**Kick-off: air disc brake caliper for commercial vehicles**

Our axle customers are moving trucks and trailers with 22.5 inch wheels from drum to disc brakes. They need a complete caliper with pads, driven by a standard air chamber. Plan for 200,000 a year. It is a mid-priced product: fleets compare price, but also time off the road.

**It must fit**
- Disc 430 x 45 mm, scrapped at 37 mm, with a neck of 240 mm diameter.
- Pads with 22 mm of lining, of which 20 mm may wear away.
- Axle flange: six M16 bolts, 58 mm above the axle's centre line and 128, 162 and 196 mm to each side. Its face lies 45 mm inboard of the disc's middle.
- Air chamber: two M16 x 1.5 studs 120.7 mm apart, centred 241 mm from the axle. The rod has an R8 tip, stands out 15 ± 1 mm at rest, and gives up to 11 kN over 65 mm.

**Room**
- From 70 mm inboard of the disc's middle outward, the rim leaves a radius of 250 mm round the axle.
- The wheel leaves 125 mm outboard of the disc's middle.
- The chamber's mounting face may never lie more than 250 mm inboard of it.

**It must do**
- 20 kNm of brake torque at a pad friction of 0.37.
- Take up all wear of disc and linings by itself, and keep 0.7 to 1.1 mm of total running clearance.
- Let a mechanic wind it back with a T55 key, at 20 Nm or less.
- Allow a pad change with the brake still on the axle.
- Survive 10 g road shocks, spray, salt and brake dust without servicing the mechanism between pad changes.
- Weigh no more than 32 kg with pads, without disc and chamber.

Processes and suppliers are open.

**Design reasoning**

## What 20 kNm asks of an 11 kN chamber

I put the push at 173 mm from the axle. Two pad faces at a friction of 0.37 then need 20,000 / (2 x 0.37 x 0.173) = 156 kN of clamp force, so the chamber's force must grow at least 14.2 times. Each pad drags with 0.37 x 156 = 58 kN, which has to reach the axle. Wear is 20 mm of lining and 4 mm of disc on each side: the adjuster must cover 48 mm, and the brake must follow the disc by 24 mm.

## All the mechanism inboard

A fixed caliper with a tappet on each side needs the mechanism twice. Inboard it takes 144 mm from the pad's back to the chamber face. Outboard the wheel leaves 125 - 53 = 72 mm. So the caliper slides: the inner pad is pushed, and the reaction pulls the outer pad in.

The drag stays out of the slides. If the caliper held even the outer pad alone, each 35 mm slide pin would see 29 kN about 60 mm from its bellows groove when worn, or some 560 MPa in bending there. Instead a separate carrier bolts to the axle, bridges the disc and holds both pads between horns. The pins carry only the caliper. The long one runs in two PTFE-lined bearings. The short one runs in a third with a rubber jacket, which gives to errors in the pins' spacing.

## A lever with a 5 mm eccentric

A wedge that turns 65 mm into 4.2 mm has a slope of 3.7 degrees. Sliding on both faces, it jams from a friction of about 0.032; on rollers it needs long hardened tracks. A lever does it in one forging. The chamber's height and the tappet's height leave an arm of 77 mm. With the rollers 5 mm off the axis, the ratio is 15.4, and 11 kN gives 169 kN before friction. A swing of 25 degrees to each side of upright uses 2 x 77 x sin 25° = 65.1 mm of rod and moves the tappet 4.2 mm.

Two 22 x 32 mm rollers push a cross block. Their liners carry 169,000 / (2 x 22 x 31) = 124 MPa. The line contact on the block is about 3,000 MPa, so lever and block are case-hardened 16MnCr5. The journals turn in half-shell needle bearings, since the load comes from one side only.

At rest the lever lies on a milled pad just under the rod's opening, where a T-slot cutter reaches the rear wall's inside from behind. On the raw wall the cup could lie more than the allowed 1 mm too deep for the chamber's rod. Pad and lever's back are both machined to measure from the pivot. Round the pad the raw wall lies 1.5 mm further back, against an estimated 1.3 mm by which the casting strays, and is 11 mm thick there. The centre rod's head is only 1.5 mm thick, so that its press seat in this wall keeps 9.5 mm.

## 48 mm of take-up in a short housing

The block pushes a 42CrMo4 spindle with an M56 x 4 thread, and the spindle pushes a threaded thrust plate. Two tappets would load the pad more evenly, but need a second spindle and a drive to keep the two in step. One tappet with a plate 121 mm wide at the pad is the cheaper answer.

At full wear 11 mm of thread still engage: 169,000 / (π x 53.4 x 11 / 2) = 183 MPa in shear. The return spring sits inside the spindle, round a long-necked screw on a fixed centre rod. The chamber face lies 197 mm from the disc's middle, and 223.5 mm with the caliper fully inboard. The 50 mm spring behind the spindle would make that 273.5 mm, past the limit of 250.

## Clearance from a notch

A pin in the lever's end works in a wide notch of a drive ring. Swing inside the notch leaves the setting alone; swing beyond it turns a one-way clutch, a shaft and a 30:52 gear pair, which advance the plate. Notch and backlash together should leave about 1.0 mm.

Between ring and clutch sit five ramp teeth under a spring. They slip once the pads clamp, so the adjuster doesn't tighten against a stretched caliper. The same teeth click when a mechanic winds back. One turn moves the plate 4 x 30 / 52 = 2.31 mm, so two clicks are 0.92 mm. Two guide pins stop the plate from turning. Their bronze bushes have 0.6 mm of play, because the plate runs hotter than the housing.

## Iron between disc and rim

The rim leaves 35 mm above the disc's edge. I use 6 mm as a gap and 18 mm as iron, up to a radius of 239 mm. A bolted two-piece caliper would put its bolts in this same thin wall and add joint faces to machine. One casting in ductile iron EN-GJS-600-10 avoids both.

The carrier is the same iron. Its outboard beam arches over the disc's neck at a radius of 123 mm, and a rib behind the outer pad ties the horns together. The horns' ends are milled to 48 mm apart, 1.5 mm off each face of a new disc.

## Pads out through the top

A window reaches about 113 mm to each side, against 107.5 mm for the pad. A leaf spring holds each pad with about 185 N, which is 10 g on a 1.9 kg pad. One steel retainer presses both springs down. Its tongue sits under a lip, its other end under a hook, and a small spring bracket keeps it from sliding out.

## Making 200,000 a year

- **Caliper and carrier:** sand cast with cores, milled, bored and painted. This asks for draft, and for seats that tools can reach from outside or through the window.
- **Lever, cross block, spindle, thrust plate:** forged and machined. The M56 threads get run-out grooves.
- **Centre rod, reset shaft, spring screw:** cold headed.
- **Reset gear, drive ring, clutch hub, guide bushes:** sintered, each pressed in one direction.
- **Backplates, retainer:** blanked. **Pad springs, bracket:** bent from stainless strip. **Pin cups:** drawn.
- **Slide pins:** turned from stainless 420 and ground.
- **Bellows, plug, bushing jacket:** moulded rubber. **Location rings:** injection moulded.
- **Coil springs:** wound from wire. **Spacer, bellows ring:** sawn from tube.

Linings, rollers, liners, half shells, one-way clutch, slide bearings, dowels and other small pins, cup plugs, clips, limiter washer, shaft seal and bolts are bought.

## Order of assembly

1. Stack clutch, drive ring and limiter spring on the reset shaft and clip them.
2. Seat and pin the half shells, then swing the lever in through the housing's mouth. Press in the sealing plug and fit the cross block.
3. Load the reset gear through the mouth, push the adjuster in from behind and fit its circlip.
4. Press in the centre rod, slide on spindle and spring, and fit the spring screw.
5. Fit guide bushes, guide plugs and bellows, and wind on the thrust plate.
6. Fit slide bearings, pin bellows and pins, bolt them to the carrier and tap in the cups.
7. Drop in the pads, fit springs, bracket and retainer, and push in the reset plug.

## Check against the brief

- **Torque 20 kNm: missed by about 4 % as estimated, to be tested.** It needs 156 of the 169 kN. With a friction of 0.05 in the roller liners about 150 kN remain, which gives 19.2 kNm at 173 mm.
- **Chamber:** studs met, with 17 mm holes 120.7 mm apart, 241 mm from the axle. Stroke of 65 mm met, with 65.1 mm at the lever. Rod at 15 ± 1 mm: met, with 15.0 mm as drawn. The pad lies at least 40 mm above the pivot and the cup 70 mm. With 0.1 mm each on pad, lever's back, cup and chamber face, the cup strays by at most 0.2 x 70 / 40 + 0.2 = 0.55 mm.
- **Disc and axle flange:** met, with 4 mm over the disc's edge, 1.5 mm beside its faces and 3 mm round the disc's neck. The six M16 holes lie 58 mm up and 128, 162 and 196 mm to each side, in a face 45 mm inboard.
- **Room:** met. Under the rim the highest point is at 243 of 250 mm radius. The nose reaches 114 of 125 mm outboard with the caliper fully out, and the chamber face 223.5 of 250 mm inboard with it fully in.
- **Wear:** met, 48 mm of adjustment and 26.5 mm of slide. The thrust plate has no stop at the worn end, and there is no wear indicator, only a notch for one in the backplates.
- **Running clearance:** about 1.0 mm estimated, to be tested.
- **Reset:** about 2.8 Nm estimated, to be tested. At 20 Nm two press seats are short: 9.5 mm for the centre rod and about 11 mm for the guide pins.
- **Pad change on the axle:** met. The window leaves the pads about 5.5 mm to each side. With the outer pad out, the caliper slides inboard and frees the inner one from its pins, which stand 5 mm into it.
- **10 g, salt and dust:** to be tested. The pad springs reach 10 g with nothing to spare, so a stiffer leaf has to be worked out.
- **Mass 32 kg: missed,** at an estimated 39 kg. The castings can't give up the iron.
- **Price:** not costed, so still open. It has to be worked out for 200,000 a year.

The castings are the main risk. I estimate 360 to 410 MPa along the caliper's bridges and up to 560 MPa at the window's corners, against a yield of 470. The carrier passes yield locally by about 8 % with everything worn. Both need an endurance test at full load before release.

The model that follows has none of this yet, and all five hold up its release:

1. **Castings:** thicken the caliper's bridges and window corners into the 11 mm free under the rim, and the carrier where it yields, until both keep a fatigue margin at the force that step 3 gives without friction. Check that the caliper can still slide 26.5 mm past the thicker carrier.
2. **Worn end:** fit wear contacts in the notches, which warn the driver before 2 mm of lining is left, and a stop that ends the thrust plate's advance while its thread still holds. Work out a stop between plate and spindle, since one on the housing would take the full clamp force, and a way for the contacts' leads past the pad springs and the disc's edge.
3. **Torque:** measure the friction in the roller liners, then make the lever's eccentric smaller until 156 kN remain after it. Work out whether the shorter tappet travel still covers clearance and stretch.
4. **Mass:** ask the buyer whether 39 kg, plus what step 1 adds, is acceptable.
5. **Press seats:** work out the grip of the centre rod and the guide pins at 20 Nm on the reset shaft, and lengthen each seat that falls short.

design.py (build123d, millimetres) builds the pieces and their assembly, and ends with product, the parts list, where each made piece names the folder of its shop programs. Its other words: bodies: what moves as one, the first standing still; joins: how the copies of a body hold; joints: a tree, each at 0 in the pose drawn; after: joints that move first; holds_by: the pair that keeps a setting, or hand, or load; stops: copies that meet at the end of a range; couples: gears, screws, belts and cables; followers: pushed along until they touch; springs: their two ends; order: each copy with the way it comes from, and how far; show: about six seconds of the product at work; stands: false if it is held, hung or bolted down; mounted: what a wall, door or bench holds; hosted: borne by the machine named in part_of; pushed: stays until it is moved on; part_of: the larger machine; in_place: wound, tied or threaded where it sits; yearly: how many are made in a year; spec: the ratings, loads, sizes and flows of such a product; turn: leaves its place by turning. Part 1 of 2:

FILE: design.py
"""Sliding air disc brake for a 22.5 inch wheel: one-piece caliper, one tappet, automatic adjuster.

Brake frame: origin on the axle in the disc's middle, x outboard, y along the disc's rim, z away from the axle.
Round pieces are built along their own z, which points outboard when they are fitted.
"""
from functools import cache
from math import acos, atan2, cos, degrees, hypot, pi, radians, sin, sqrt, tan

from build123d import *


# Disc and pads
DISC_R, DISC_T, DISC_CUT = 215, 45, 95
CLEARANCE, LINING_T, PLATE_T = 1, 22, 8
PAD_BACK = (DISC_T + CLEARANCE) / 2 + LINING_T + PLATE_T
PAD_HALF, PAD_R, LEDGE_Y, LEDGE_Z = 107.5, 220, 86, 143
LUG_Y, LUG_Z, LUG_R, LUG_HOLE = 77, 213, 9.5, 8
NOTCH_Y = 22  # for a wear contact
TAPPET_Z = 173  # the friction radius
PAD_PIN_Y, PAD_PIN_D, PAD_PIN_L, PAD_PIN_HOLE = 45, 10, 20, 12
KEY_HOLES, KEY_HOLE_D = [(-78, 180), (0, 160), (78, 180)], 14  # the lining keys into these
KEY_PLAY = 0.4  # round the lining's pegs, filled by the adhesive

# Caliper
BASE_Z, CROWN_R, DIP_R, GAP_R, SIDE_Y, BEAM_Z = 132, 239, 230.5, 221, 195, 213
FLANGE_X, EAR_X, MOUTH_X, RIM_X, NOSE_X = -197, -173, -75, -64, 109
STUD_PITCH, STUD_HOLE, CHAMBER_Z = 120.7, 17, 241  # air chamber with two M16 x 1.5 studs
TIE_Z, EAR_BLEND = 221, 5  # each ear blends into its tie, under the nut's washer
REAR_X, SEAT_MOUTH_Y, SEAT_PLUG_D = -184.5, -60, 50
REST_Y, REST_Z, REST_H = 7, 208, 1.5  # the milled pad on which the lever rests: half its width, its foot, and its height over the raw wall
MOUTH_R, THROAT_R, BOOT_SEAT_L, BOOT_LEAD, COVE_R = 52, 50, 8.5, (1.2, 2.5), 8  # the bellows' seat, its lead-in and the shoulder behind it
BELLY_R = MOUTH_R + 7  # the housing under the tappet
PAD_SEAT = [(22, 159), (98, 159), (98, 205), (22, 205)]  # the outer pad bears here on each side
WEAR = 24  # of one lining and one face of the disc
FLOAT = WEAR + 2.5  # how far the caliper can slide inboard: wear, clearance and stretch
DRAFT = 2
TOWER = [(-190, 270, 224, 21), (-170, 270.5, 228, 21), (-148, 268, 232, 21.5), (-126, 262, 234, 22.5), (-106, 252.5, 228, 24), (-90, 244.5, 220, 27), (-72, 240.5, 216, 30)]  # x, top, foot, half width
WINDOW = [(-68, 0), (-67, 40, 100), (-61, 113, 9), (0, 122, 300), (PAD_BACK + 5, 113, 9)]
TRAY_X, TRAY_Z = 66, 199  # the pocket round the latch

# Lever and tappet
PIVOT_X, ARM, ECCENTRIC, SWING = -157.5, 77, 5, 25
PIVOT_Z = TAPPET_Z - ECCENTRIC
JOURNAL_R, SEAT_R, CHEEK_Y, HUB_Y, FLAT_X = 20, 24, 17, 45, 4
ROLLER_D, ROLLER_L, CUP_R = 22, 32, 8  # the cup takes the R8 tip of the chamber's rod
CUP_FLARE, CUP_LIP = SWING + 5, 2  # its mouth lets the rod lean through the whole swing
SHELL_L, SHELL_Y, ROLLER_SEAT, LINER_L = 27, 31, ROLLER_D + 2, 31
DOWEL_D, DOWEL_SEAT, DOWEL_L = 5, 4.98, 16
DRIVE_X, DRIVE_Z, DRIVE_L, DRIVE_OUT, CRANK_T = 10, -11.5, 12, 6, 6  # ahead of the pivot, so that it turns the adjuster clockwise
CRANK = [(FLAT_X, -7), (12, -7), (14.5, -9.5), (14.5, -JOURNAL_R)]
M6, UNDERSIZE = 0.01, 0.03  # the larger dowels are this much over their size, and their seats under it
END_Y = HUB_Y + 0.3  # the floor of the bearing bore and its plug keep the rollers in
STROKE = 2 * ECCENTRIC * sin(radians(SWING))
BLOCK_X, BLOCK_T, BLOCK_BORE = PIVOT_X - STROKE / 2 + ROLLER_D / 2, 20, 14.5
KEY_D, KEY_L, KEY_DROP, KEY_BORE = 8, 65, 21, 9  # the dowel only keeps the block from turning; side thrust goes on through spindle and pad to the carrier
SPINDLE_X = BLOCK_X + BLOCK_T
SPINDLE_L, SPINDLE_D, SPINDLE_PITCH, SPINDLE_BORE, FLOOR_T, RIM_T = 69, 56, 4, 34, 10, 6  # M56 x 4; 11 mm still engage at the wear limit
ROD_D, ROD_HEAD_D, ROD_HEAD_L, RETURN_L = 14, 20, 1.5, 50
RETRACT, ADVANCE, OVERTRAVEL = 2, 2 * WEAR, 2
SLEEVE_R, SLEEVE_L = 34.5, -PAD_BACK - (SPINDLE_X + RIM_T + RETRACT)
FACE_T, FACE_HALF, THRUST_T, THRUST_FLOOR = 5, 34, 17, 4  # the raised face closes the thread's bore all round
GUIDE_Y, GUIDE_Z, GUIDE_D, GUIDE_L, GUIDE_PLAY = 57, 205, 12, 90, 0.6  # the play allows for the hot plate's growth
GUIDE_BORE, GUIDE_X, GUIDE_BUSH_L, GUIDE_COLLAR, GUIDE_PLUG_L = 16, -163, 14, 2, 6

# Adjuster
MODULE, SPINDLE_TEETH, RESET_TEETH, BACKLASH = 1.5, 52, 30, 0.2
RESET_DROP = 15
RESET_Y, RESET_Z = sqrt((MODULE * (SPINDLE_TEETH + RESET_TEETH) / 2) ** 2 - RESET_DROP**2), TAPPET_Z - RESET_DROP
RESET_X, RESET_MOUTH_D, HUB_X, GEAR_X, GEAR_T, TIP_X = -190, 26, -177, -128, 13, (-114.5, -105)
HEAD_D, HEAD_L, SHAFT_D, STEM_D, HEX_AF, TIP_D = 25, 8, 12, 10.8, 9.2, 9
HEAD_X, HEAD_FIT, HEX_FIT, TIP_FIT = HUB_X - HEAD_L, HEAD_D - 0.08, HEX_AF - 0.15, TIP_D - 0.08
HUB_R, CLUTCH_D, CLUTCH_L = 12, 18, 16
CLUTCH_SEAT = CLUTCH_D - 0.02
CLICKS, RAMP_H, RAMP_TIP = 5, 3.5, 0.1  # teeth all round, with 25 degree flanks; two clicks give 0.92 mm
RING_R, RING_BORE, RING_FIT, RING_WEB, RING_L = 12.3, 17.4, STEM_D + 0.15, 5, 20
RING_X, NOTCH, NOTCH_REST, NOTCH_R = HUB_X + CLUTCH_L + 1.5, 39.5, -15.9, 7.9  # the notch's free play and the drive's backlash set a running clearance of 1
CLIP_X, CLIP_D, CLIP_T, WASHER_T = GEAR_X - 1.2, 8, 1, 1.2
PLUG_GROOVE = (RESET_MOUTH_D / 2 + 0.8, 1, 2.5)  # radius, from and to, measured from the bore's mouth
CIRCLIP_GROOVE, CIRCLIP_T = (13.6, HEAD_X - 1.3, HEAD_X), 1.2  # DIN 472

# Slides
PIN_Y, PIN_D, PIN_X, BORE_D, BOSS_X = 115, 35, -60, 39, -80
LEAD_R, TRAIL_R = 25.5, 28.5  # the bosses
LEAD_X, CUP_PROUD, CUP_L, CUP_T, BEARING_L, COLLAR_L = -177, 12, 29, 1, 20, 7
COLLAR_GROOVE = (21.5, -5.5, -2)  # radius, from and to, measured from the boss's face
TRAIL_X, TRAIL_CUP_D, TRAIL_CUP_L, BUSH_D, BUSH_FLANGE = -132, 46, 26, 44, 2
FLOAT_OUT = PIN_X - RIM_X  # outboard, the housing's wall meets the carrier's horns
LONG_PIN_L, SHORT_PIN_L = 121, 67  # they stay 3 short of the cups when the caliper meets the carrier
LONG_BOLT_L, SHORT_BOLT_L, BOLT_D, BOLT_PITCH, BOLT_BITE = 130, 70, 16, 2, 26
BUSH_X = BOSS_X - COLLAR_L - BEARING_L
SPACER_L = BOSS_X - COLLAR_L - 2 * BEARING_L - (LEAD_X - CUP_PROUD + CUP_L + 0.5)

# Carrier
SLOT_X, CARRIER_R, FOOT_Z, BRIDGE_Z, HORN_X, HORN_Y, MOUNT_X = 25.5, 234, 35, (70, 119), 57, PAD_HALF + 0.35, -45
WEB_T, BRIDGE_R, PAD_FOOT, PAD_ARCH, LEDGE_R = 17.5, DISC_R + 4, 132, 6, 10
HORN_SLOT_X, NECK_R, RIB_X = 24, 123, (HORN_X, 68)  # the horns' milled ends; the outboard beam clears the disc's neck
RIB_FLANGE = 16  # along the rib's top, under the caliper's beam
MOUNT_HOLES = [(side * y, 58) for side in (-1, 1) for y in (128, 162, 196)]  # six M16 to the axle

# Pad retention
RETAINER_T, RETAINER_W, RETAINER_Z, JOGGLE, BEAD = 4, 38, 228, 12, 1
RETAINER_X, LATCH_X, LATCH_W, HOOK_X = (-73.5, 95.5, 99.5), (77, 87), 15, 94
NOSE_W, SEAT_X, JOGGLE_X = 19, -59, (60, 68)
SLOT_CUTTER, SLOT_H = 40, 4.5  # round-ended slots
TONGUE_SLOT, HOOK_SLOT = (RETAINER_X[0] - 1, RETAINER_Z + RETAINER_T, 3, 7), (LATCH_X[1], RETAINER_Z - JOGGLE + RETAINER_T, 8, SLOT_H)  # x of the floor, top, half its straight, height
LEAF_T, LEAF_W, BRACKET_T = 1.5, 16, 0.8


def mirrored(half):
    """A whole outline from the half with positive first coordinates."""
    return half + [(-u, *rest) for u, *rest in reversed(half) if u]


def both_sides(half):
    """A whole plan from the half with positive y."""
    return half + [(x, -y, *rest) for x, y, *rest in reversed(half) if y]


def outline(points, radius=0):
    """A face through the points, with rounded corners; a third number is that corner's own radius."""
    clockwise = sum(a[0] * b[1] - a[1] * b[0] for a, b in zip(points, points[1:] + points[:1])) < 0
    with BuildSketch() as face:
        Polygon(*[p[:2] for p in points[:: -1 if clockwise else 1]], align=None)
        for u, v, *own in points:
            if r := own[0] if own else radius:
                fillet(face.vertices().sort_by_distance((u, v))[0], r)
    return face.face()


def strip(points, thickness, radius):
    """The edge of a bent strip, from its middle line and inside radius."""
    with BuildSketch() as edge:
        with BuildLine():
            FilletPolyline(points, radius=radius + thickness / 2)
        trace(line_width=thickness)
    return edge.sketch


def turned(profile, radius=0):
    """A solid of revolution about z from (r, z) points."""
    with BuildPart() as part:
        with BuildSketch(Plane.XZ):
            add(outline(profile, radius))
        revolve()
    return part.part


def across(x):
    return Plane.YZ.offset(x)


def barrel(y, z, r, x0, x1):
    """A cylinder along x."""
    return Solid.make_cylinder(r, x1 - x0, Plane((x0, y, z), (0, 0, -1), (1, 0, 0)))


def cross_barrel(r, y0, y1):
    """A cylinder on the lever's axis."""
    return Solid.make_cylinder(r, y1 - y0, Plane((PIVOT_X, y0, PIVOT_Z), z_dir=(0, 1, 0)))


def slab(face, x0, x1, taper=0):
    """A (y, z) face drawn from x0 to x1."""
    return extrude(across(x0) * face, x1 - x0, taper=taper, mode=Mode.PRIVATE)


def prism(face, z0, z1, taper=0):
    """An (x, y) face drawn from z0 to z1."""
    return extrude(Pos(Z=z0) * face, z1 - z0, taper=taper, mode=Mode.PRIVATE)


def tower_section(x, top, foot, half):
    with BuildSketch(across(x)) as section:
        add(outline(mirrored([(half + 20, foot - 34), (half + 20, foot - 12), (half + 1.5, foot, 14), (half - 2, top, 15)])))
    return section.sketch


@cache
def crown():
    """The arched shell: turned about the axle and drawn in toward the chamber."""
    with BuildPart() as shell:
        with BuildSketch():
            with BuildLine():
                Spline((FLANGE_X - 10, 218), (-150, 231), (-50, CROWN_R), tangents=((1, 0.3), (1, 0)))
                Line((-50, CROWN_R), (62, CROWN_R))
                TangentArc((62, CROWN_R), (84, 232), tangent=(1, 0))
                ThreePointArc((84, 232), (97, 222), (NOSE_X - 2, 210))
                Polyline((NOSE_X - 2, 210), (NOSE_X + 2, 100), (FLANGE_X - 10, 100), (FLANGE_X - 10, 218))
            make_face()
        revolve(axis=Axis.X, revolution_arc=180)
        split(bisect_by=Plane.XY.offset(100))
        with BuildSketch(Plane.XY.offset(100), mode=Mode.PRIVATE) as beyond:
            with BuildLine():
                back = Spline((-56, 201), (-92, 194), (-122, 171), (-142, 145), (-155, 116), (-165, 86), (-184, 58), (-215, 42))
                Polyline(back @ 1, (-215, 260), (-56, 260), back @ 0)
            make_face()
        flank = Solid.extrude(beyond.sketch.face(), (6, -6, 160))
        add([flank, flank.mirror(Plane.XZ)], mode=Mode.SUBTRACT)
        fillet(shell.edges().filter_by(GeomType.BSPLINE).sort_by(SortBy.LENGTH)[-2:], 9)
        add(prism(outline(both_sides([(-220, SIDE_Y), (130, SIDE_Y)])), BASE_Z, 260, DRAFT), mode=Mode.INTERSECT)
        split(bisect_by=across(FLANGE_X))
    return shell.part


def pocket(back, floor):
    """A hollow in the housing's shoulder, from its back wall in plan and its floor seen along the axle; its front wall leans back under the bridge's end."""
    with BuildPart() as hollow:
        add(prism(outline([(RIM_X + 3, 184), *back, (-108, 70, 4), (-88, 76, 6), (RIM_X + 3, 118)]), 140, 250, -DRAFT))
        add(slab(outline([*floor, (200, 260), (floor[0][0], 260)]), -140, -50), mode=Mode.INTERSECT)
        add(Rot(Y=90) * turned([(150, 0), (CROWN_R + 12, 0), (CROWN_R + 12, RIM_X - 2), (CROWN_R - 2, RIM_X - 3, 6), (150, RIM_X - 70)]), mode=Mode.SUBTRACT)
    return hollow.part


@cache
def caliper_outside():
    """The casting before its cores hollow it."""
    stud_y = STUD_PITCH / 2
    flange = outline(mirrored([(42, 170), (42, 208, 14), (stud_y + 16.5, CHAMBER_Z - 13, 16), (stud_y + 13.5, CHAMBER_Z + 10.5, 5), (0, 284, 45)]))
    with BuildPart() as body:
        add(crown())
        hollow = pocket([(-84, 177, 10), (-108, 162, 40), (-122, 134, 60), (-124, 88, 25)], [(50, 227), (88, 214, 30), (97, 178, 14), (146, 156, 40), (200, 146)])
        add([hollow, hollow.mirror(Plane.XZ)], mode=Mode.SUBTRACT)
        fillet([edge for edge in body.edges(Select.NEW) if edge.center().X < MOUTH_X], 1.5)
        window = prism(outline(both_sides(WINDOW)), 180, 260, -DRAFT) - barrel(0, 0, GAP_R - 8, -100, 100)
        add(window, mode=Mode.SUBTRACT)
        fillet(body.edges(Select.NEW), 3)
        add(prism(outline(both_sides([(50, 130), (130, 130)])), BEAM_Z, 260, -DRAFT), mode=Mode.SUBTRACT)
        add(prism(outline(both_sides([(TRAY_X + 2.5, 104, 5), (88, 56, 150), (98, 0, 150)])), TRAY_Z, 230, -8), mode=Mode.SUBTRACT)
        shelf = prism(outline([(-100, 100), (-129, 100), (-128, 134, 50), (-108, 164), (-100, 160)]), 160, 250, -DRAFT) & slab(outline([(100, 216), (119, 186, 4), (168, 172), (168, 240), (100, 240)]), -140, -90)
        add([shelf, shelf.mirror(Plane.XZ)], mode=Mode.SUBTRACT)
        notch = prism(outline([(91, 129, 7), (130, 129), (130, 180), (91, 180)]), 168, 220, -8)
        add([notch, notch.mirror(Plane.XZ)], mode=Mode.SUBTRACT)
        fillet(body.edges(Select.NEW), 2)
        with BuildPart(mode=Mode.SUBTRACT):  # the dip behind the window's rim leaves room for a socket on the chamber's nuts
            add(prism(outline(both_sides([(-88, 20), (-72, 98), (-125, 110), (-160, 125), (-160, 20)])), 190, 260, -DRAFT))
            add(barrel(0, 0, DIP_R, -170, -60), mode=Mode.SUBTRACT)
        loft([tower_section(*row) for row in TOWER])
        loft([tower_section(FLANGE_X + 9, 276, 228, 27), tower_section(FLANGE_X + 17, 268, 220, 19)])
        plate = slab(flange, FLANGE_X, FLANGE_X + 10)
        add(plate.fillet(3, plate.faces().sort_by(Axis.X)[-1].edges()))
        for side in (1, -1):
            ear = slab(flange, FLANGE_X, EAR_X) & prism(outline([(-200, side * 44), (EAR_X + 2, side * 47), (EAR_X + 2, side * 90), (-200, side * 90)]), 214, 290)
            add(ear.fillet(1.5, ear.faces().sort_by(Axis.X)[-1].edges()))
            add(Solid.make_cone(8.5, 7.5, 12, Plane((-99, side * 156, 148))))  # locating pads
        for boss in (prism(outline([(-124, 20, 3), (-104, 20, 3), (-106, 34, 5), (-120, 31, 4)]), 226, 240, 5), prism(outline(both_sides([(-76, 29, 3), (SEAT_X, 27, 3)])), GAP_R - 3, 241.5, DRAFT)):  # sensor pad, retainer seat
            add(boss.fillet(1.5, boss.faces().sort_by(Axis.Z)[-1].edges()))
        add(prism(outline(both_sides([(LATCH_X[0] - 2, LATCH_W / 2 + 0.2, 2), (HOOK_X + 0.6, LATCH_W / 2 + 0.2, 2)])), TRAY_Z, RETAINER_Z, 1.5) & extrude(Plane.XZ * outline([(70, 190), (HOOK_X + 1, 190), (HOOK_X + 1, RETAINER_Z - 0.5, 7), (70, RETAINER_Z - 0.5)]), 20, both=True, mode=Mode.PRIVATE))
        add(prism(outline(both_sides([(LATCH_X[1], LATCH_W / 2 + 0.2), (100, LATCH_W / 2 + 0.2)])), TRAY_Z, BEAM_Z, 1.5))  # joins the latch to the pocket's rim
        add(prism(outline([(FLANGE_X, -68, 8), (-180, -74, 20), (-150, -100), (-150, 0), (FLANGE_X, 0)]), BASE_Z, 212, 1))  # round the bearing bore
        ties = prism(outline([(FLANGE_X + 4, -71), (FLANGE_X + 4, 45), (EAR_X + 4, 71), (-150, 71), (-150, -71)]), 100, 230)  # from the ears to the shoulders
        blend = Plane.XZ * outline([(FLANGE_X, 180), (-150, 180), (-150, TIE_Z - 6), (EAR_X, TIE_Z + 0.5, EAR_BLEND), (EAR_X, CHAMBER_Z), (FLANGE_X, CHAMBER_Z)])
        add(ties & slab(outline(mirrored([(71, 190, 8), (71, 208, 20), (62, TIE_Z + EAR_BLEND), (48, TIE_Z + EAR_BLEND), (47, TIE_Z)])), FLANGE_X, -150) & extrude(blend, 80, both=True, mode=Mode.PRIVATE))
        add(barrel(0, TAPPET_Z, BELLY_R, -137, MOUTH_X + 1) & prism(Face.make_rect(400, 200), 100, BASE_Z + 1))
        add(prism(outline([(-136, PIN_Y - 15), (-136, -30, 20), (-170, -55, 15), (-155, -90), (-110, -100), (-105, -30), (-105, PIN_Y - 15)]), BASE_Z, BASE_Z - 8, DRAFT))  # under the reset gear and the bearing bore
        add(Rot(Y=90) * Pos(-RESET_Z, RESET_Y) * turned([(0, RESET_X), (17, RESET_X), (20, RESET_X + 12, 5), (20, -150), (0, -150)]))
        add(prism(outline([(LEAD_X + 2, 50), (-130, 50), (-130, PIN_Y), (LEAD_X + 2, PIN_Y)]), BASE_Z, BASE_Z + 14, DRAFT))
        add([barrel(PIN_Y, BASE_Z, LEAD_R, LEAD_X, BOSS_X), barrel(-PIN_Y, BASE_Z, TRAIL_R, TRAIL_X, BOSS_X)])
    return body.part


def pad_seats(x0, x1):
    seat = slab(outline(PAD_SEAT, 6), x0, x1)
    return [seat, seat.mirror(Plane.XZ)]


@cache
def disc_room():
    """What the main core leaves open under the shell: room for disc, pads and carrier, the arch, and hollows that save weight."""
    with BuildPart() as room:
        add(Rot(Y=90) * turned([(0, RIM_X), (GAP_R, RIM_X, 3), (GAP_R, PAD_BACK + 3, 5), (0, PAD_BACK + 3)]))
        split(bisect_by=Plane.XY.offset(100))
        add(slab(outline(mirrored([(73, 100), (73, 221, 14), (0, 228.5, 100)])), MOUTH_X, RIM_X + 6))
        for side, end, boss in ((1, -94, LEAD_R), (-1, -126, TRAIL_R)):
            sided = lambda points: outline([(side * y, z, r) for y, z, r in points])
            add(slab(sided([(60, 100, 0), (60, BASE_Z + 30, 0), (PIN_Y + 30, BASE_Z + 30, 29), (PIN_Y + 30, 100, 0)]), BOSS_X - 2, RIM_X + 6) - barrel(side * PIN_Y, BASE_Z, boss, TRAIL_X, BOSS_X))
            add(slab(sided([(49, 120, 0), (54, 145, 20), (58, 160, 5), (88, 160, 4), (90, 148, 8), (81.5, 120, 0)]), end, MOUTH_X + 1))
        with BuildPart():  # room for the outboard horns as the caliper slides in
            add(slab(outline(mirrored([(181, 100), (178, 129, 20), (153, 158, 100), (129, 179.5, 40), (99, 201, 9), (99, 100)])), PAD_BACK - 5, HORN_X + FLOAT + 5))
            recess = prism(outline([(40, 185), (SLOT_X + WEB_T + FLOAT - 1, 185), (HORN_X + FLOAT, 155, 12), (HORN_X + FLOAT, 99, 8), (40, 99)]), 90, 200)
            add(recess + recess.mirror(Plane.XZ), mode=Mode.INTERSECT)
        add(slab(outline(mirrored([(151, 100), (135, LEDGE_Z + 3, 15), (LEDGE_Y + 2, LEDGE_Z + 3, 60), (52, 156, 100)])), PAD_BACK - 5, RIB_X[1] + FLOAT + 1.5))
        add(slab(outline(mirrored([(146, 100), (143, 128), (98, 140, 60), (62, 162, 60), (0, 167, 200)])), RIB_X[1] + FLOAT - 2, 125))
        add(slab(outline(mirrored([(132, 100), (130, 150, 5), (92, 175, 150), (50, 194, 120), (0, 198, 200)])), NOSE_X - 4.5, 125))
        add(extrude(Plane.XZ * outline([(70, 100), (125, 100), (125, 160), (70, 105)]), SIDE_Y - 10, both=True, mode=Mode.PRIVATE))
        add(pad_seats(PAD_BACK, PAD_BACK + 6), mode=Mode.SUBTRACT)
    return room.part

@cache
def mechanism_room():
    """The cored cavity for lever, tappet and adjuster"""
    with BuildPart() as room:
        add(Rot(Y=90) * Pos(-TAPPET_Z, 0) * turned([(0, -130.5), (MOUTH_R + 0.5, -130.5, 4), (MOUTH_R + 0.5, -97), (THROAT_R, -92), (THROAT_R, MOUTH_X + 1), (0, MOUTH_X + 1)]))
        add(barrel(0, TAPPET_Z, MOUTH_R + 0.5, -100, MOUTH_X - BOOT_SEAT_L - 1) & prism(Face.make_rect(400, 200), TAPPET_Z - 23, TAPPET_Z + 23))  # the lever passes here
        for r, y, x0, x1 in ((26, 10, GEAR_X - 2, TIP_X[0] + 2), (14.5, HUB_Y - 5, HUB_X - 1, GEAR_X)):
            add(slab(outline([(y, RESET_Z - r), (RESET_Y + r, RESET_Z - r, r - 0.5), (RESET_Y + r, RESET_Z + r, r - 0.5), (y, RESET_Z + r)]), x0, x1))
        add(barrel(RESET_Y, RESET_Z, 8, TIP_X[0], TIP_X[0] + 3), mode=Mode.SUBTRACT)  # the gear's seat
        add(slab(outline(mirrored([(HUB_Y + 3, PIVOT_Z - SEAT_R - 3, 5), (HUB_Y + 3, 203, 20), (30, 217, 10)])), PIVOT_X + 1, -126))
        add(slab(outline(mirrored([(CHEEK_Y + 1.5, PIVOT_Z - SEAT_R - 4, 4), (CHEEK_Y + 3, PIVOT_Z + 36, 20), (14.4, PIVOT_Z + 58, 20), (14.4, PIVOT_Z + 70)])), REAR_X, -135))
        relief = slab(outline(mirrored([(CHEEK_Y + 1.5, PIVOT_Z - 5, 4), (CHEEK_Y + 1.5, 200), (15, CHAMBER_Z - 24)])), REAR_X - REST_H, REAR_X + 1)
        add(relief - slab(outline(mirrored([(REST_Y, REST_Z), (REST_Y, CHAMBER_Z)])), REAR_X - REST_H - 1, REAR_X + 2))  # leaves the lever's pad standing
        with BuildPart():
            with BuildSketch(Plane((PIVOT_X, 0, PIVOT_Z), x_dir=(0, 1, 0), z_dir=(1, 0, 0))):
                add(outline(mirrored([(CHEEK_Y + 2.5, 10), (CHEEK_Y + 2.5, 34), (14.5, 54), (14.5, ARM + 15.5, 13)])))
            revolve(axis=Axis((PIVOT_X, 0, PIVOT_Z), (0, 1, 0)), revolution_arc=85)
        add(slab(outline(mirrored([(14.3, CHAMBER_Z - 27, 6), (14.3, PIVOT_Z + ARM + 15.3, 13)])), FLANGE_X - 5, PIVOT_X + 1))
    return room.part


@cache
def rear_reliefs():
    """Cored room behind the housing for the boring tools and the reset plug, and a hollow in the leading shoulder"""
    return [cross_barrel(SEAT_PLUG_D / 2 + 1.5, -180, SEAT_MOUTH_Y) + Rot(Y=90) * Pos(-BASE_Z, -PIN_Y) * turned([(0, -200), (28, -200), (28, TRAIL_X, 4), (0, TRAIL_X)]), barrel(RESET_Y, RESET_Z, 16.5, FLANGE_X - 5, RESET_X),
            slab(outline([(82, 165), (114, 165), (114, 185), (82, 200)], 6), -190, -140)]


def bellows_seat():
    with BuildPart() as seat:
        with BuildSketch(Plane.XZ):
            add(outline([(0, 1), (MOUTH_R + BOOT_LEAD[0], 1), (MOUTH_R + BOOT_LEAD[0], 0), (MOUTH_R, -BOOT_LEAD[1]), (MOUTH_R, -BOOT_SEAT_L - COVE_R, COVE_R), (0, -BOOT_SEAT_L - COVE_R)]))
        revolve()
    return Pos(MOUTH_X, 0, TAPPET_Z) * Rot(Y=90) * seat.part


PLUG_Y = -END_Y - 1.3  # the sealing plug's round edge stops on this shoulder
RESET_LEAD = (RESET_MOUTH_D - HEAD_D) / 2 / tan(radians(30))  # it leads the O-ring in


def make_caliper():
    with BuildPart() as caliper:
        add(caliper_outside())
        add([disc_room(), mechanism_room(), *rear_reliefs()], mode=Mode.SUBTRACT)
        for x, top, run, height in (TONGUE_SLOT, HOOK_SLOT):
            with BuildSketch(Plane.XY.offset(top)), Locations((x + SLOT_CUTTER, 0)):
                RectangleRounded(2 * SLOT_CUTTER, 2 * run + SLOT_CUTTER, SLOT_CUTTER / 2)
            extrude(amount=-height, mode=Mode.SUBTRACT)
        holes = [bellows_seat(), cross_barrel(SEAT_R, SEAT_MOUTH_Y, END_Y), cross_barrel(SEAT_PLUG_D / 2, SEAT_MOUTH_Y - 1, PLUG_Y),
                 prism(outline(both_sides([(LATCH_X[0] - 5, LATCH_W), (LATCH_X[0], LATCH_W)])), TRAY_Z, RETAINER_Z),
                 barrel(0, TAPPET_Z, ROD_D / 2, FLANGE_X, REAR_X + 1),
                 barrel(0, TAPPET_Z, ROD_HEAD_D / 2 + 0.5, FLANGE_X, FLANGE_X + ROD_HEAD_L),
                 barrel(0, TAPPET_Z - KEY_DROP, (KEY_D - UNDERSIZE) / 2, FLANGE_X, REAR_X + 1),
                 Rot(Y=90) * Pos(-RESET_Z, RESET_Y) * turned([(0, RESET_X - 1), (RESET_MOUTH_D / 2, RESET_X - 1), (RESET_MOUTH_D / 2, HEAD_X), (HEAD_D / 2, HEAD_X + RESET_LEAD), (HEAD_D / 2, HUB_X), (0, HUB_X)]),
                 barrel(RESET_Y, RESET_Z, PLUG_GROOVE[0], RESET_X + PLUG_GROOVE[1], RESET_X + PLUG_GROOVE[2]),
                 barrel(RESET_Y, RESET_Z, *CIRCLIP_GROOVE),
                 barrel(RESET_Y, RESET_Z, TIP_D / 2, GEAR_X, TIP_X[1]),
                 barrel(-PIN_Y, BASE_Z, TRAIL_CUP_D / 2, TRAIL_X - 1, BUSH_X),
                 barrel(-PIN_Y, BASE_Z, BUSH_D / 2, BUSH_X, BUSH_X + BEARING_L),
                 barrel(PIN_Y, BASE_Z, BORE_D / 2, LEAD_X - 1, BOSS_X + 1),
                 barrel(-PIN_Y, BASE_Z, BORE_D / 2, BUSH_X, BOSS_X + 1)]
        for side in (1, -1):
            holes += [barrel(side * STUD_PITCH / 2, CHAMBER_Z, STUD_HOLE / 2, FLANGE_X, EAR_X + 1),
                      barrel(side * GUIDE_Y, GUIDE_Z, GUIDE_BORE / 2 + 1, FLANGE_X, GUIDE_X),
                      barrel(side * GUIDE_Y, GUIDE_Z, GUIDE_BORE / 2, GUIDE_X, MOUTH_X),
                      barrel(side * PIN_Y, BASE_Z, COLLAR_GROOVE[0], BOSS_X + COLLAR_GROOVE[1], BOSS_X + COLLAR_GROOVE[2]),
                      barrel(side * SHELL_Y, PIVOT_Z, DOWEL_SEAT / 2, FLANGE_X, PIVOT_X)]
        add(holes, mode=Mode.SUBTRACT)
    return caliper.part


def carrier_outlines():
    """The inboard plate and the outboard beam, as (y, z) faces."""
    low, high = BRIDGE_Z
    top = [(250, high), (192, high, 20), (172, 131, 40), (152, 156, 100), (126, 177, 6), (112, LEDGE_Z - 3, 6), (LEDGE_Y - 1, LEDGE_Z - 3, 6), (73, PAD_FOOT - 3, 15)]
    plate = [(0, 134, 110), (92, 92, 50), (112, FOOT_Z, 6), (250, FOOT_Z), *top, (0, PAD_FOOT + 0.5, 200)]
    beam = [(0, NECK_R / cos(radians(35)), NECK_R), (94, 84.3, 20), (128, 95, 60), (162, 92, 40), (198, low, 15), (250, low), *top, (0, PAD_FOOT + PAD_ARCH - 3, 200)]
    faces = []
    for half in (plate, beam):
        with BuildSketch() as face:
            add(outline(mirrored(half)))
            Circle(CARRIER_R, mode=Mode.INTERSECT)
            fillet([v for v in face.vertices() if hypot(v.X, v.Y) > CARRIER_R - 0.01], 5)
        faces.append(face.face())
    return faces


def rounded_slab(face, x0, x1):
    """A drafted plate whose far edges are rounded."""
    plate = slab(face, x0, x1, DRAFT)
    return plate.fillet(3, plate.faces().sort_by(Axis.X)[-1 if x1 > x0 else 0].edges())


def carrier_rib():
    """It rises behind the outer pad and ties the two outboard horns together."""
    x, crest = RIB_X[1], (52, 152, 100)
    with BuildPart() as rib:
        add(slab(outline(mirrored([(0, 138, NECK_R), (60, 108, 15), (104, 108, 10), (120, 118, 20), (142, 118, 6), (132, LEDGE_Z - 1, 15), (LEDGE_Y + 2, LEDGE_Z - 1, 60), crest])), SLOT_X, x, 1))
        flange = slab(outline(mirrored([(139, NECK_R), (LEDGE_Y + 11, LEDGE_Z - 3.5, 60), crest])), SLOT_X, x + RIB_FLANGE, 1)
        undercut = Plane.XZ * outline([(x - 1, NECK_R + 2), (x + RIB_FLANGE, NECK_R + 2 + RIB_FLANGE, 5), (x + RIB_FLANGE, 160), (x - 1, 160)])
        add(flange & extrude(undercut, CARRIER_R, both=True, mode=Mode.PRIVATE) & prism(outline(both_sides([(x - 2, 134), (x + RIB_FLANGE + 1, 68)])), 100, 160))
    return rib.part


def pad_pocket():
    """The room of the outer pad, in front of the rib."""
    return slab(outline(mirrored([(LEDGE_Y + 4, 160), (LEDGE_Y + 4, LEDGE_Z + 1), (71, PAD_FOOT - 2.5, 15), (0, PAD_FOOT + PAD_ARCH - 2.5, 200)])), 0, RIB_X[0])


def carrier_casting(stock=0):
    """The carrier before its abutments are milled; stock: on the faces that are bolted and on the horns' ends."""
    plate, beam = carrier_outlines()
    horn = [(127, 177.5, 30), (HORN_Y - 3, 193, 3), (HORN_Y - 3, LEDGE_Z + 3, LEDGE_R), (LEDGE_Y, LEDGE_Z + 3, 3)]
    with BuildPart() as casting:
        add(rounded_slab(plate, -SLOT_X, -SLOT_X - WEB_T))
        add(rounded_slab(beam, SLOT_X, SLOT_X + WEB_T))
        add(carrier_rib() - pad_pocket())
        arm = outline(mirrored([(140, 100), (162, 100), (206, 88), (196, 118.5), (140, 118.5)]))
        add(slab(arm, SLOT_X, HORN_X, 1) & prism(outline(both_sides([(0, 215), (SLOT_X + WEB_T - 2, 205), (HORN_X + 1, 140)])), 80, 140) - barrel(0, 0, 160, 0, 70))
        with BuildPart():  # the bridges over the disc, with gussets down to the feet
            gusset = Plane.XZ * outline([(-SLOT_X, FOOT_Z + 4), (SLOT_X - 8, FOOT_Z + 2 * SLOT_X - 4), (-SLOT_X, FOOT_Z + 2 * SLOT_X - 4)])
            add(slab(plate, -SLOT_X, SLOT_X) & extrude(gusset, CARRIER_R, both=True, mode=Mode.PRIVATE))
            add(slab(beam, -SLOT_X, SLOT_X) & prism(Face.make_rect(200, 500), 0, BASE_Z - 1))
            add(Rot(Y=90) * turned([(0, -SLOT_X), (BRIDGE_R, -SLOT_X, 9), (BRIDGE_R, SLOT_X, 9), (0, SLOT_X)]), mode=Mode.SUBTRACT)
            add(prism(outline(both_sides([(-SLOT_X, 189), (SLOT_X, 189)]), 20), BRIDGE_Z[1] - 14, BASE_Z), mode=Mode.SUBTRACT)  # blunts their upper edges
        for side in (1, -1):
            for way, x, back in ((-1, PIN_X - stock, [(94, 112, 14), (136, 108, 14), (154, 152, 20)]), (1, HORN_X, [(66, 118, 6), (82, 100, 8), (110, 102, 12), (152, 104, 8), (152, 155, 20)])):
                add(slab(outline([(side * y, z, r) for y, z, r in back + horn]), way * SLOT_X, x, DRAFT))
                add(slab(outline([(side * y, z, r) for y, z, r in [(LEDGE_Y, LEDGE_Z - 8, 3), (126, LEDGE_Z - 8, 3), *horn]]), way * (HORN_SLOT_X - stock / 2), way * SLOT_X))
        with BuildSketch(across(-SLOT_X - 1)), Locations(MOUNT_HOLES[1::3]):
            SlotCenterToCenter(68, 32)
        extrude(amount=MOUNT_X - stock + SLOT_X + 1, taper=DRAFT)
    return casting.part


def make_carrier():
    with BuildPart() as carrier:
        add(carrier_casting())
        add(slab(outline(mirrored([(HORN_Y, LEDGE_Z, LEDGE_R), (HORN_Y, GAP_R)])), PIN_X - 5, RIB_X[0]), mode=Mode.SUBTRACT)
        add([barrel(y, z, BOLT_D / 2, PIN_X - 1, -SLOT_X + 2) for y, z in [*MOUNT_HOLES, (PIN_Y, BASE_Z), (-PIN_Y, BASE_Z)]], mode=Mode.SUBTRACT)
    return carrier.part


def pad_outline(radius, inset):
    lower = [(0, PAD_FOOT + PAD_ARCH + inset, 200), (68, PAD_FOOT + inset, 8), (LEDGE_Y - 7, LEDGE_Z + inset, 5), (PAD_HALF - inset, LEDGE_Z + inset, LEDGE_R + 1 - inset), (PAD_HALF - inset, 240)]
    with BuildSketch() as face:
        add(outline(mirrored(lower)))
        Circle(radius, mode=Mode.INTERSECT)
        fillet([v for v in face.vertices() if abs(hypot(v.X, v.Y) - radius) < 0.01], 4)
    return face.sketch


def backplate_outline():
    with BuildSketch() as face:
        add(pad_outline(PAD_R, 0))
        with Locations((NOTCH_Y, PAD_R)):
            SlotCenterToCenter(14, 12, rotation=90, mode=Mode.SUBTRACT)
        fillet([v for v in face.vertices() if v.Y > PAD_R - 5], 4)
        with Locations((LUG_Y, LUG_Z), (-LUG_Y, LUG_Z)):
            Circle(LUG_R)
        fillet([v for v in face.vertices() if abs(hypot(abs(v.X) - LUG_Y, v.Y - LUG_Z) - LUG_R) < 0.01 and abs(hypot(v.X, v.Y) - PAD_R) < 0.01], 4)
    return face.sketch


def make_backplate():
    with BuildPart() as plate:
        with BuildSketch():
            add(backplate_outline())
            with Locations((LUG_Y, LUG_Z), (-LUG_Y, LUG_Z)):
                Circle(LUG_HOLE / 2, mode=Mode.SUBTRACT)
            with Locations((PAD_PIN_Y, TAPPET_Z), (-PAD_PIN_Y, TAPPET_Z)):
                Circle(PAD_PIN_HOLE / 2, mode=Mode.SUBTRACT)
            with Locations(KEY_HOLES):
                Circle(KEY_HOLE_D / 2, mode=Mode.SUBTRACT)
        extrude(amount=PLATE_T)
    return plate.part


LEAF_TOP, LEAF_KNEE, LEAF_END, LEAF_HOLE = RETAINER_Z - BEAD - LEAF_T / 2, 61, 81, (53.5, 4.5)
LEAF_LOW = sqrt(PAD_R**2 - LEAF_KNEE**2) + LEAF_T / 2 - 0.05
LEAF_LINE = mirrored([(LEAF_END, LEAF_LOW - 1.5), (72, LEAF_LOW + 2.8), (LEAF_KNEE, LEAF_LOW), (28, LEAF_TOP)])
LEAF_FREE = 14  # degrees that its legs are bent further than they sit: 185 N on a pad, or 10 g
FORK_Y, FORK_W, TINE_W = LUG_Y - LUG_R - 1.5, PLATE_T + 0.6, 2.7  # the fork drops freely over the lug


def leaf_plan(root, end):
    """The leaf from above, with a fork at each end."""
    gap, tine = FORK_W / 2, FORK_W / 2 + TINE_W
    fork = both_sides([(root - 2, LEAF_W / 2, 2), (root + 1, tine, 2), (end, tine), (end, gap), (root, gap, 1.5)])
    return outline(fork + [(-x, -y, *r) for x, y, *r in fork])


def make_pad_spring():
    with BuildPart() as leaf:
        add(strip(LEAF_LINE, LEAF_T, 4 * LEAF_T).faces())
        extrude(amount=LEAF_W / 2, both=True)
        add(extrude(Plane.XZ * leaf_plan(FORK_Y, LEAF_END + 1), CHAMBER_Z, both=True, mode=Mode.PRIVATE), mode=Mode.INTERSECT)
        (y0, z0), (y1, z1) = LEAF_LINE[3], LEAF_LINE[2]
        with Locations(Plane((LEAF_HOLE[0], z0 + (z1 - z0) * (LEAF_HOLE[0] - y0) / (y1 - y0), 0), z_dir=(z0 - z1, y1 - y0, 0))):
            Cylinder(LEAF_HOLE[1] / 2, 4, mode=Mode.SUBTRACT)
    return leaf.part


RETAINER_SLOT, RETAINER_EYE = (LATCH_X[1] - 9.2, 19, LATCH_W + 1, 1.5), (RETAINER_Z + (RETAINER_T - JOGGLE) / 2, 4.2, 22, 2)  # middle, length, width, corner


def retainer_form(width, over):
    """The retainer's sheet with its joggle and bead, before it is trimmed."""
    middle = RETAINER_Z + RETAINER_T / 2
    with BuildPart() as form:
        with BuildSketch(Plane.XZ):
            add(strip([(RETAINER_X[0] - over, middle), (JOGGLE_X[0], middle), (JOGGLE_X[1], middle - JOGGLE), (RETAINER_X[2] + over, middle - JOGGLE)], RETAINER_T, RETAINER_T))
        extrude(amount=width / 2, both=True)
        for z, mode in ((RETAINER_Z, Mode.ADD), (RETAINER_Z + RETAINER_T, Mode.SUBTRACT)):
            with BuildSketch(Plane.XY.offset(z)), Locations((-1, 0)):
                Rectangle(114, 22)
            extrude(amount=-BEAD, taper=55, mode=mode)
    return form.part


RETAINER_PLAN = both_sides([(RETAINER_X[0], 7, 2), (SEAT_X - 5, RETAINER_W / 2, 4), (RETAINER_X[1], RETAINER_W / 2, 2), (RETAINER_X[1], NOSE_W / 2, 1.5), (RETAINER_X[2], NOSE_W / 2, 2)])


def make_retainer():
    with BuildPart() as retainer:
        add(retainer_form(RETAINER_W + 4, 2))
        with BuildSketch():
            add(outline(RETAINER_PLAN))
            with Locations((RETAINER_SLOT[0], 0)):
                RectangleRounded(*RETAINER_SLOT[1:], mode=Mode.SUBTRACT)
        extrude(amount=CHAMBER_Z, mode=Mode.INTERSECT)
        with BuildSketch(across(JOGGLE_X[0] - 4)), Locations((0, RETAINER_EYE[0])):
            RectangleRounded(*RETAINER_EYE[1:], rotation=90)
        extrude(amount=16, mode=Mode.SUBTRACT)
    return retainer.part


BRACKET_Z, BRACKET_R = RETAINER_Z - JOGGLE - BRACKET_T / 2, 4 * BRACKET_T
BRACKET_LINE = mirrored([(58, TRAY_Z + BRACKET_T / 2), (51, TRAY_Z + BRACKET_T / 2), (20, BRACKET_Z), (6.5, BRACKET_Z), (2.5, BRACKET_Z + RETAINER_T + 0.5)])
BRACKET_X, BRACKET_FREE = (LATCH_X[0] - 8.5, LATCH_X[0] - 0.5), 10  # its legs are bent so many degrees further than they sit


def make_spring_bracket():
    """Its crest springs up into the retainer's slot, edge on between the slot's end and the latch."""
    with BuildPart() as bracket:
        with BuildSketch(across(BRACKET_X[0])):
            add(strip(BRACKET_LINE, BRACKET_T, BRACKET_R))
        extrude(amount=BRACKET_X[1] - BRACKET_X[0])
    return bracket.part


def forged(face, up, down, draft=7):
    """A face drawn both ways from the parting, with a forging's draft."""
    return extrude(face, up, taper=draft, mode=Mode.PRIVATE) + extrude(face, -down, taper=draft, mode=Mode.PRIVATE)


@cache
def lever_arm():
    """The forked arm as forged: z up the arm, y along the pivot, x toward the disc."""
    back = lambda z: (REAR_X - PIVOT_X + z * sin(radians(SWING))) / cos(radians(SWING))  # lies on the rear wall's pad at rest
    with BuildSketch() as plan:
        add(outline(mirrored([(CHEEK_Y - 0.5, -22), (CHEEK_Y - 0.5, 30, 40), (12.5, 52, 40), (12.5, ARM)])))
        with Locations((0, ARM)):
            Circle(12.5)
    with BuildPart() as arm:
        add(forged(across(0) * plan.face(), 19, 23, 5))
        with BuildSketch(Plane.XZ):
            add(outline([(FLAT_X, -23), (FLAT_X, 32, 40), (8.5, 55, 30), (18, 68, 10), (18, 84, 6), (10, 92), (-CUP_LIP, 92), (-CUP_LIP, 59.5, 20), (back(17), 17, 10), (-21.5, -4, 20), (-12, -19, 20), (0, -23)]))
        extrude(amount=CHEEK_Y, both=True, mode=Mode.INTERSECT)
        with BuildSketch(Plane.XY.offset(ARM)):
            with BuildLine():
                cup = CenterArc((0, 0), CUP_R, 0, 90 - CUP_FLARE)
                mouth = cup @ 1 + (cup % 1) * (CUP_R + 1)
                Polyline(cup @ 1, mouth, (mouth.X, 0), cup @ 0)
            make_face()
        revolve(axis=Axis((0, 0, ARM), (1, 0, 0)), mode=Mode.SUBTRACT)
    return arm.part


def lever_fork():
    """The gap in which the centre rod lies."""
    gap = outline(mirrored([(8, -30), (8, 24, 7.5)]))
    return slab(gap, 0, 25, -5) + slab(gap, 0, -25, -5)


def make_lever():
    with BuildPart() as lever:
        with BuildSketch():
            add(outline(both_sides([(0, HUB_Y), (JOURNAL_R, HUB_Y), (JOURNAL_R, CHEEK_Y), (JOURNAL_R + 1.5, CHEEK_Y)])))
        revolve(axis=Axis.Y)
        split(bisect_by=across(FLAT_X), keep=Keep.BOTTOM)
        with BuildSketch(Plane.XZ.offset(-HUB_Y)):
            add(outline([*CRANK, (FLAT_X, -JOURNAL_R)]))
            Circle(JOURNAL_R, mode=Mode.INTERSECT)
        extrude(amount=CRANK_T)
        add(lever_arm())
        add(lever_fork(), mode=Mode.SUBTRACT)
        for side in (1, -1):
            with Locations(Plane((0, side * HUB_Y, ECCENTRIC), z_dir=(0, side, 0))):
                Cylinder(ROLLER_SEAT / 2, 2 * ROLLER_L, mode=Mode.SUBTRACT)
        with Locations(Plane((DRIVE_X, HUB_Y, DRIVE_Z), z_dir=(0, 1, 0))):
            Cylinder(DOWEL_D / 2, 2 * CRANK_T, mode=Mode.SUBTRACT)
    return lever.part


BLOCK_PARTING, RIDGE, BLOCK_EDGE = 12.5, 11, 1

def block_forging(stock=0):
    """The cross block: a ridge for the rollers at z = 0, sloped to clear the lever, and a seat for the spindle."""
    with BuildPart() as block:
        add(forged(Pos(Z=BLOCK_PARTING) * outline(mirrored([(14, -31, 10), (37, -5.5, 8), (HUB_Y, -5.5, 3), (HUB_Y, 14, 6), (18, 23, 20)])), 1.5, BLOCK_PARTING + stock, 5))
        add(prism(outline(mirrored([(13.5, -30, 10), (33, -8, 10), (33, 17, 8), (18, 22, 20)])), BLOCK_PARTING + 1, BLOCK_T + stock, 5))
        with BuildSketch(Plane.YZ):
            add(outline(mirrored([(RIDGE - 2 * stock, -stock), (RIDGE + 30, 30 * tan(radians(SWING))), (RIDGE + 30, 30)])))
        extrude(amount=50, both=True, mode=Mode.INTERSECT)
    return block.part

def make_cross_block():
    with BuildPart() as block:
        add(block_forging())
        with Locations(Rot(X=180)):
            CounterSinkHole(BLOCK_BORE / 2, BLOCK_BORE / 2 + BLOCK_EDGE, counter_sink_angle=90)
        with Locations((0, -KEY_DROP)):
            Hole(KEY_BORE / 2)
    return block.part


def gear(teeth):
    """Involute teeth of 20 degrees, one on +x."""
    pitch = MODULE * teeth / 2
    base, root, tip = pitch * cos(radians(20)), pitch - 1.25 * MODULE, pitch + MODULE
    involute = lambda r: tan(a := acos(min(base / r, 1))) - a
    half = lambda r: degrees((pi * MODULE / 2 - BACKLASH / 2) / (2 * pitch) + involute(pitch) - involute(r))
    radii = (root, pitch, tip)
    at = lambda r, angle: Vector(r, 0).rotate(Axis.Z, angle)
    with BuildSketch() as face:
        with BuildLine():
            for a in [360 * k / teeth for k in range(teeth)]:
                ThreePointArc([at(r, a - half(r)) for r in radii])
                Line(at(tip, a - half(tip)), at(tip, a + half(tip)))
                ThreePointArc([at(r, a + half(r)) for r in radii])
                Line(at(root, a + half(root)), at(root, a + 360 / teeth - half(root)))
        make_face()
    return face.sketch


THREAD_R, RELIEF = SPINDLE_D / 2, 6
SPINDLE = [(ROD_D / 2, 0), (THREAD_R - 2.5, 0), (THREAD_R - 2.5, RIM_T + RELIEF), (THREAD_R, RIM_T + RELIEF), (THREAD_R, SPINDLE_L - 2), (THREAD_R - 2, SPINDLE_L),
           (SPINDLE_BORE / 2, SPINDLE_L), (SPINDLE_BORE / 2, FLOOR_T), (ROD_D / 2, FLOOR_T)]


def make_spindle():
    with BuildPart() as spindle:
        add(gear(SPINDLE_TEETH).faces())
        extrude(amount=RIM_T)
        Hole(ROD_D / 2)
        add(turned(SPINDLE))
    return spindle.part


def thrust_forging(stock=0):
    """The plate with its ears and the raised face that meets the pad at z = 0."""
    ear = GUIDE_Z - TAPPET_Z
    with BuildPart() as plate:
        add(forged(Pos(Z=-(FACE_T + THRUST_T) / 2) * outline(mirrored([(30, -39, 30), (66, -18, 20), (GUIDE_Y + 12, ear + 12, 11), (GUIDE_Y - 12, ear + 12, 11), (34, 39, 10)])), *[(THRUST_T - FACE_T) / 2] * 2))
        add(prism(outline(mirrored([(28, -FACE_HALF, 25), (61, -15, 16), (61, 24, 16), (28, FACE_HALF, 25)])), -FACE_T, stock, 7))
    return plate.part


SLEEVE_END, BOOT_GROOVE = -SLEEVE_L, (SLEEVE_R - 1, -THRUST_T - 7, -THRUST_T - 1)  # radius, from and to
COLLAR_R = SLEEVE_R + 3.5
SLEEVE = [(0, -THRUST_T), (COLLAR_R, -THRUST_T), (COLLAR_R, BOOT_GROOVE[2]), BOOT_GROOVE[::2], BOOT_GROOVE[:2], (SLEEVE_R, BOOT_GROOVE[1]),
          (SLEEVE_R, SLEEVE_END + 1), (SLEEVE_R - 1, SLEEVE_END), (0, SLEEVE_END)]


def make_thrust_plate():
    with BuildPart() as plate:
        add(thrust_forging())
        add(turned(SLEEVE))
        add(turned([(0, -THRUST_FLOOR), (THREAD_R + 0.5, -THRUST_FLOOR), (THREAD_R + 0.5, -THRUST_FLOOR - RELIEF), (THREAD_R, -THRUST_FLOOR - RELIEF), (THREAD_R, SLEEVE_END), (0, SLEEVE_END)]), mode=Mode.SUBTRACT)
        for y, z, d in ((GUIDE_Y, GUIDE_Z - TAPPET_Z, GUIDE_D), (PAD_PIN_Y, 0, PAD_PIN_D)):
            with Locations((y, z), (-y, z)):
                Hole((d - UNDERSIZE) / 2)
    return plate.part


ROD_X, ROD_SEAT, ROD_FIT = FLANGE_X + ROD_HEAD_L, ROD_D + 0.04, ROD_D - 0.08  # pressed into the rear wall; the spindle runs on the rest
ROD_L = SPINDLE_X + FLOOR_T + STROKE + OVERTRAVEL - ROD_X  # the chamber's stroke ends before the spindle meets the screw
SCREW_D, SCREW_PITCH, SCREW_L, SCREW_R, SCREW_HEAD_R, SCREW_KEY = 8, 1.25, 16, 9, 15, 8
SCREW_NECK = RETURN_L - STROKE - OVERTRAVEL
SCREW_TOP, SCREW_BLANK, ROD_TAP = SCREW_NECK + 6, SCREW_D - 0.65 * SCREW_PITCH, SCREW_L + 3


def rod_profile(stock=0):
    seat = REAR_X - REST_H - ROD_X
    return [(0, -ROD_HEAD_L), (ROD_HEAD_D / 2, -ROD_HEAD_L), (ROD_HEAD_D / 2, 0), (ROD_SEAT / 2 + stock, 0), (ROD_SEAT / 2 + stock, seat), (ROD_FIT / 2 + stock, seat),
            (ROD_FIT / 2 + stock, ROD_L - 1 - stock), (ROD_FIT / 2 - 1, ROD_L), (0, ROD_L)]


def make_centre_rod():
    with BuildPart() as rod:
        add(turned(rod_profile()))
        add(turned([(0, ROD_L), (SCREW_D / 2, ROD_L), (SCREW_D / 2, ROD_L - ROD_TAP), (SCREW_D / 2 - 0.6, ROD_L - ROD_TAP), (SCREW_D / 2 - 0.6, ROD_L - ROD_TAP - 3), (0, ROD_L - ROD_TAP - 5)]), mode=Mode.SUBTRACT)
    return rod.part


def make_spring_screw():
    with BuildPart() as screw:
        add(turned([(0, -SCREW_L), (SCREW_D / 2, -SCREW_L), (SCREW_D / 2, -SCREW_PITCH), (SCREW_BLANK / 2, -SCREW_PITCH), (SCREW_BLANK / 2, 0), (SCREW_R, 0),
                    (SCREW_R, SCREW_NECK), (SCREW_HEAD_R, SCREW_NECK), (SCREW_HEAD_R, SCREW_TOP, 1), (0, SCREW_TOP)]))
        with BuildSketch(Plane.XY.offset(SCREW_TOP)):
            RegularPolygon(SCREW_KEY / 2, 6, major_radius=False)
        extrude(amount=-SCREW_KEY, mode=Mode.SUBTRACT)
    return screw.part


RETURN_SPRING = dict(wire=4, outer=29, active_coils=6.5, free_length=65, fitted_length=RETURN_L)
LIMITER_L = CLIP_X - WASHER_T - RING_X - RING_WEB
LIMITER_SPRING = dict(wire=2.8, outer=16.8, active_coils=4, free_length=29, fitted_length=LIMITER_L)  # lifts at 1.8 Nm and clicks at 2.8


def tube(outer, inner, length):
    return turned([(inner / 2, 0), (outer / 2, 0), (outer / 2, length), (inner / 2, length)])


def make_return_spring():
    return tube(RETURN_SPRING["outer"], RETURN_SPRING["outer"] - 2 * RETURN_SPRING["wire"], RETURN_L)


def make_limiter_spring():
    return tube(LIMITER_SPRING["outer"], LIMITER_SPRING["outer"] - 2 * LIMITER_SPRING["wire"], LIMITER_L)


SEAL_GROOVE, SOCKET_L = (22.6, -5, -3), 6
STEM_Z, HEX_Z, SHAFT_L = CLUTCH_L + 0.2, GEAR_X + GEAR_T - HUB_X, TIP_X[1] - 0.3 - HUB_X
CLIP_GROOVE = (CLIP_D, CLIP_X - 0.05 - HUB_X, CLIP_X + CLIP_T - HUB_X)  # DIN 6799
T55 = [(r * cos(radians(a)), r * sin(radians(a))) for k in range(6) for r, a in ((4.1, 60 * k - 22), (5.7, 60 * k - 8), (5.7, 60 * k + 8), (4.1, 60 * k + 22))]  # ISO 10664 socket


def make_reset_shaft():
    (groove, z0, z1), (neck, z2, z3), r, tip = SEAL_GROOVE, CLIP_GROOVE, HEAD_FIT / 2, TIP_FIT / 2
    with BuildPart() as shaft:
        with BuildSketch(Plane.XY.offset(z3)):
            RegularPolygon(HEX_FIT / 2, 6, major_radius=False)
        extrude(amount=HEX_Z - z3)
        add(turned([(0, z3), (STEM_D / 2, z3), (STEM_D / 2, HEX_Z - 2), (tip, HEX_Z), (0, HEX_Z)]), mode=Mode.INTERSECT)  # leads it into the gear
        add(turned([(0, -HEAD_L), (r, -HEAD_L), (r, z0), (groove / 2, z0), (groove / 2, z1), (r, z1), (r, 0), (SHAFT_D / 2, 0), (SHAFT_D / 2, STEM_Z - 0.7), (STEM_D / 2, STEM_Z),
                    (STEM_D / 2, z2), (neck / 2, z2), (neck / 2, z3), (tip, z3), (tip, SHAFT_L - 1), (tip - 1, SHAFT_L), (0, SHAFT_L)]))
        add(prism(outline(T55), -HEAD_L, SOCKET_L - HEAD_L), mode=Mode.SUBTRACT)
    return shaft.part


def make_reset_gear():
    with BuildPart() as wheel:
        with BuildSketch():
            add(gear(RESET_TEETH))
            RegularPolygon(HEX_AF / 2, 6, major_radius=False, mode=Mode.SUBTRACT)
        extrude(amount=GEAR_T)
    return wheel.part
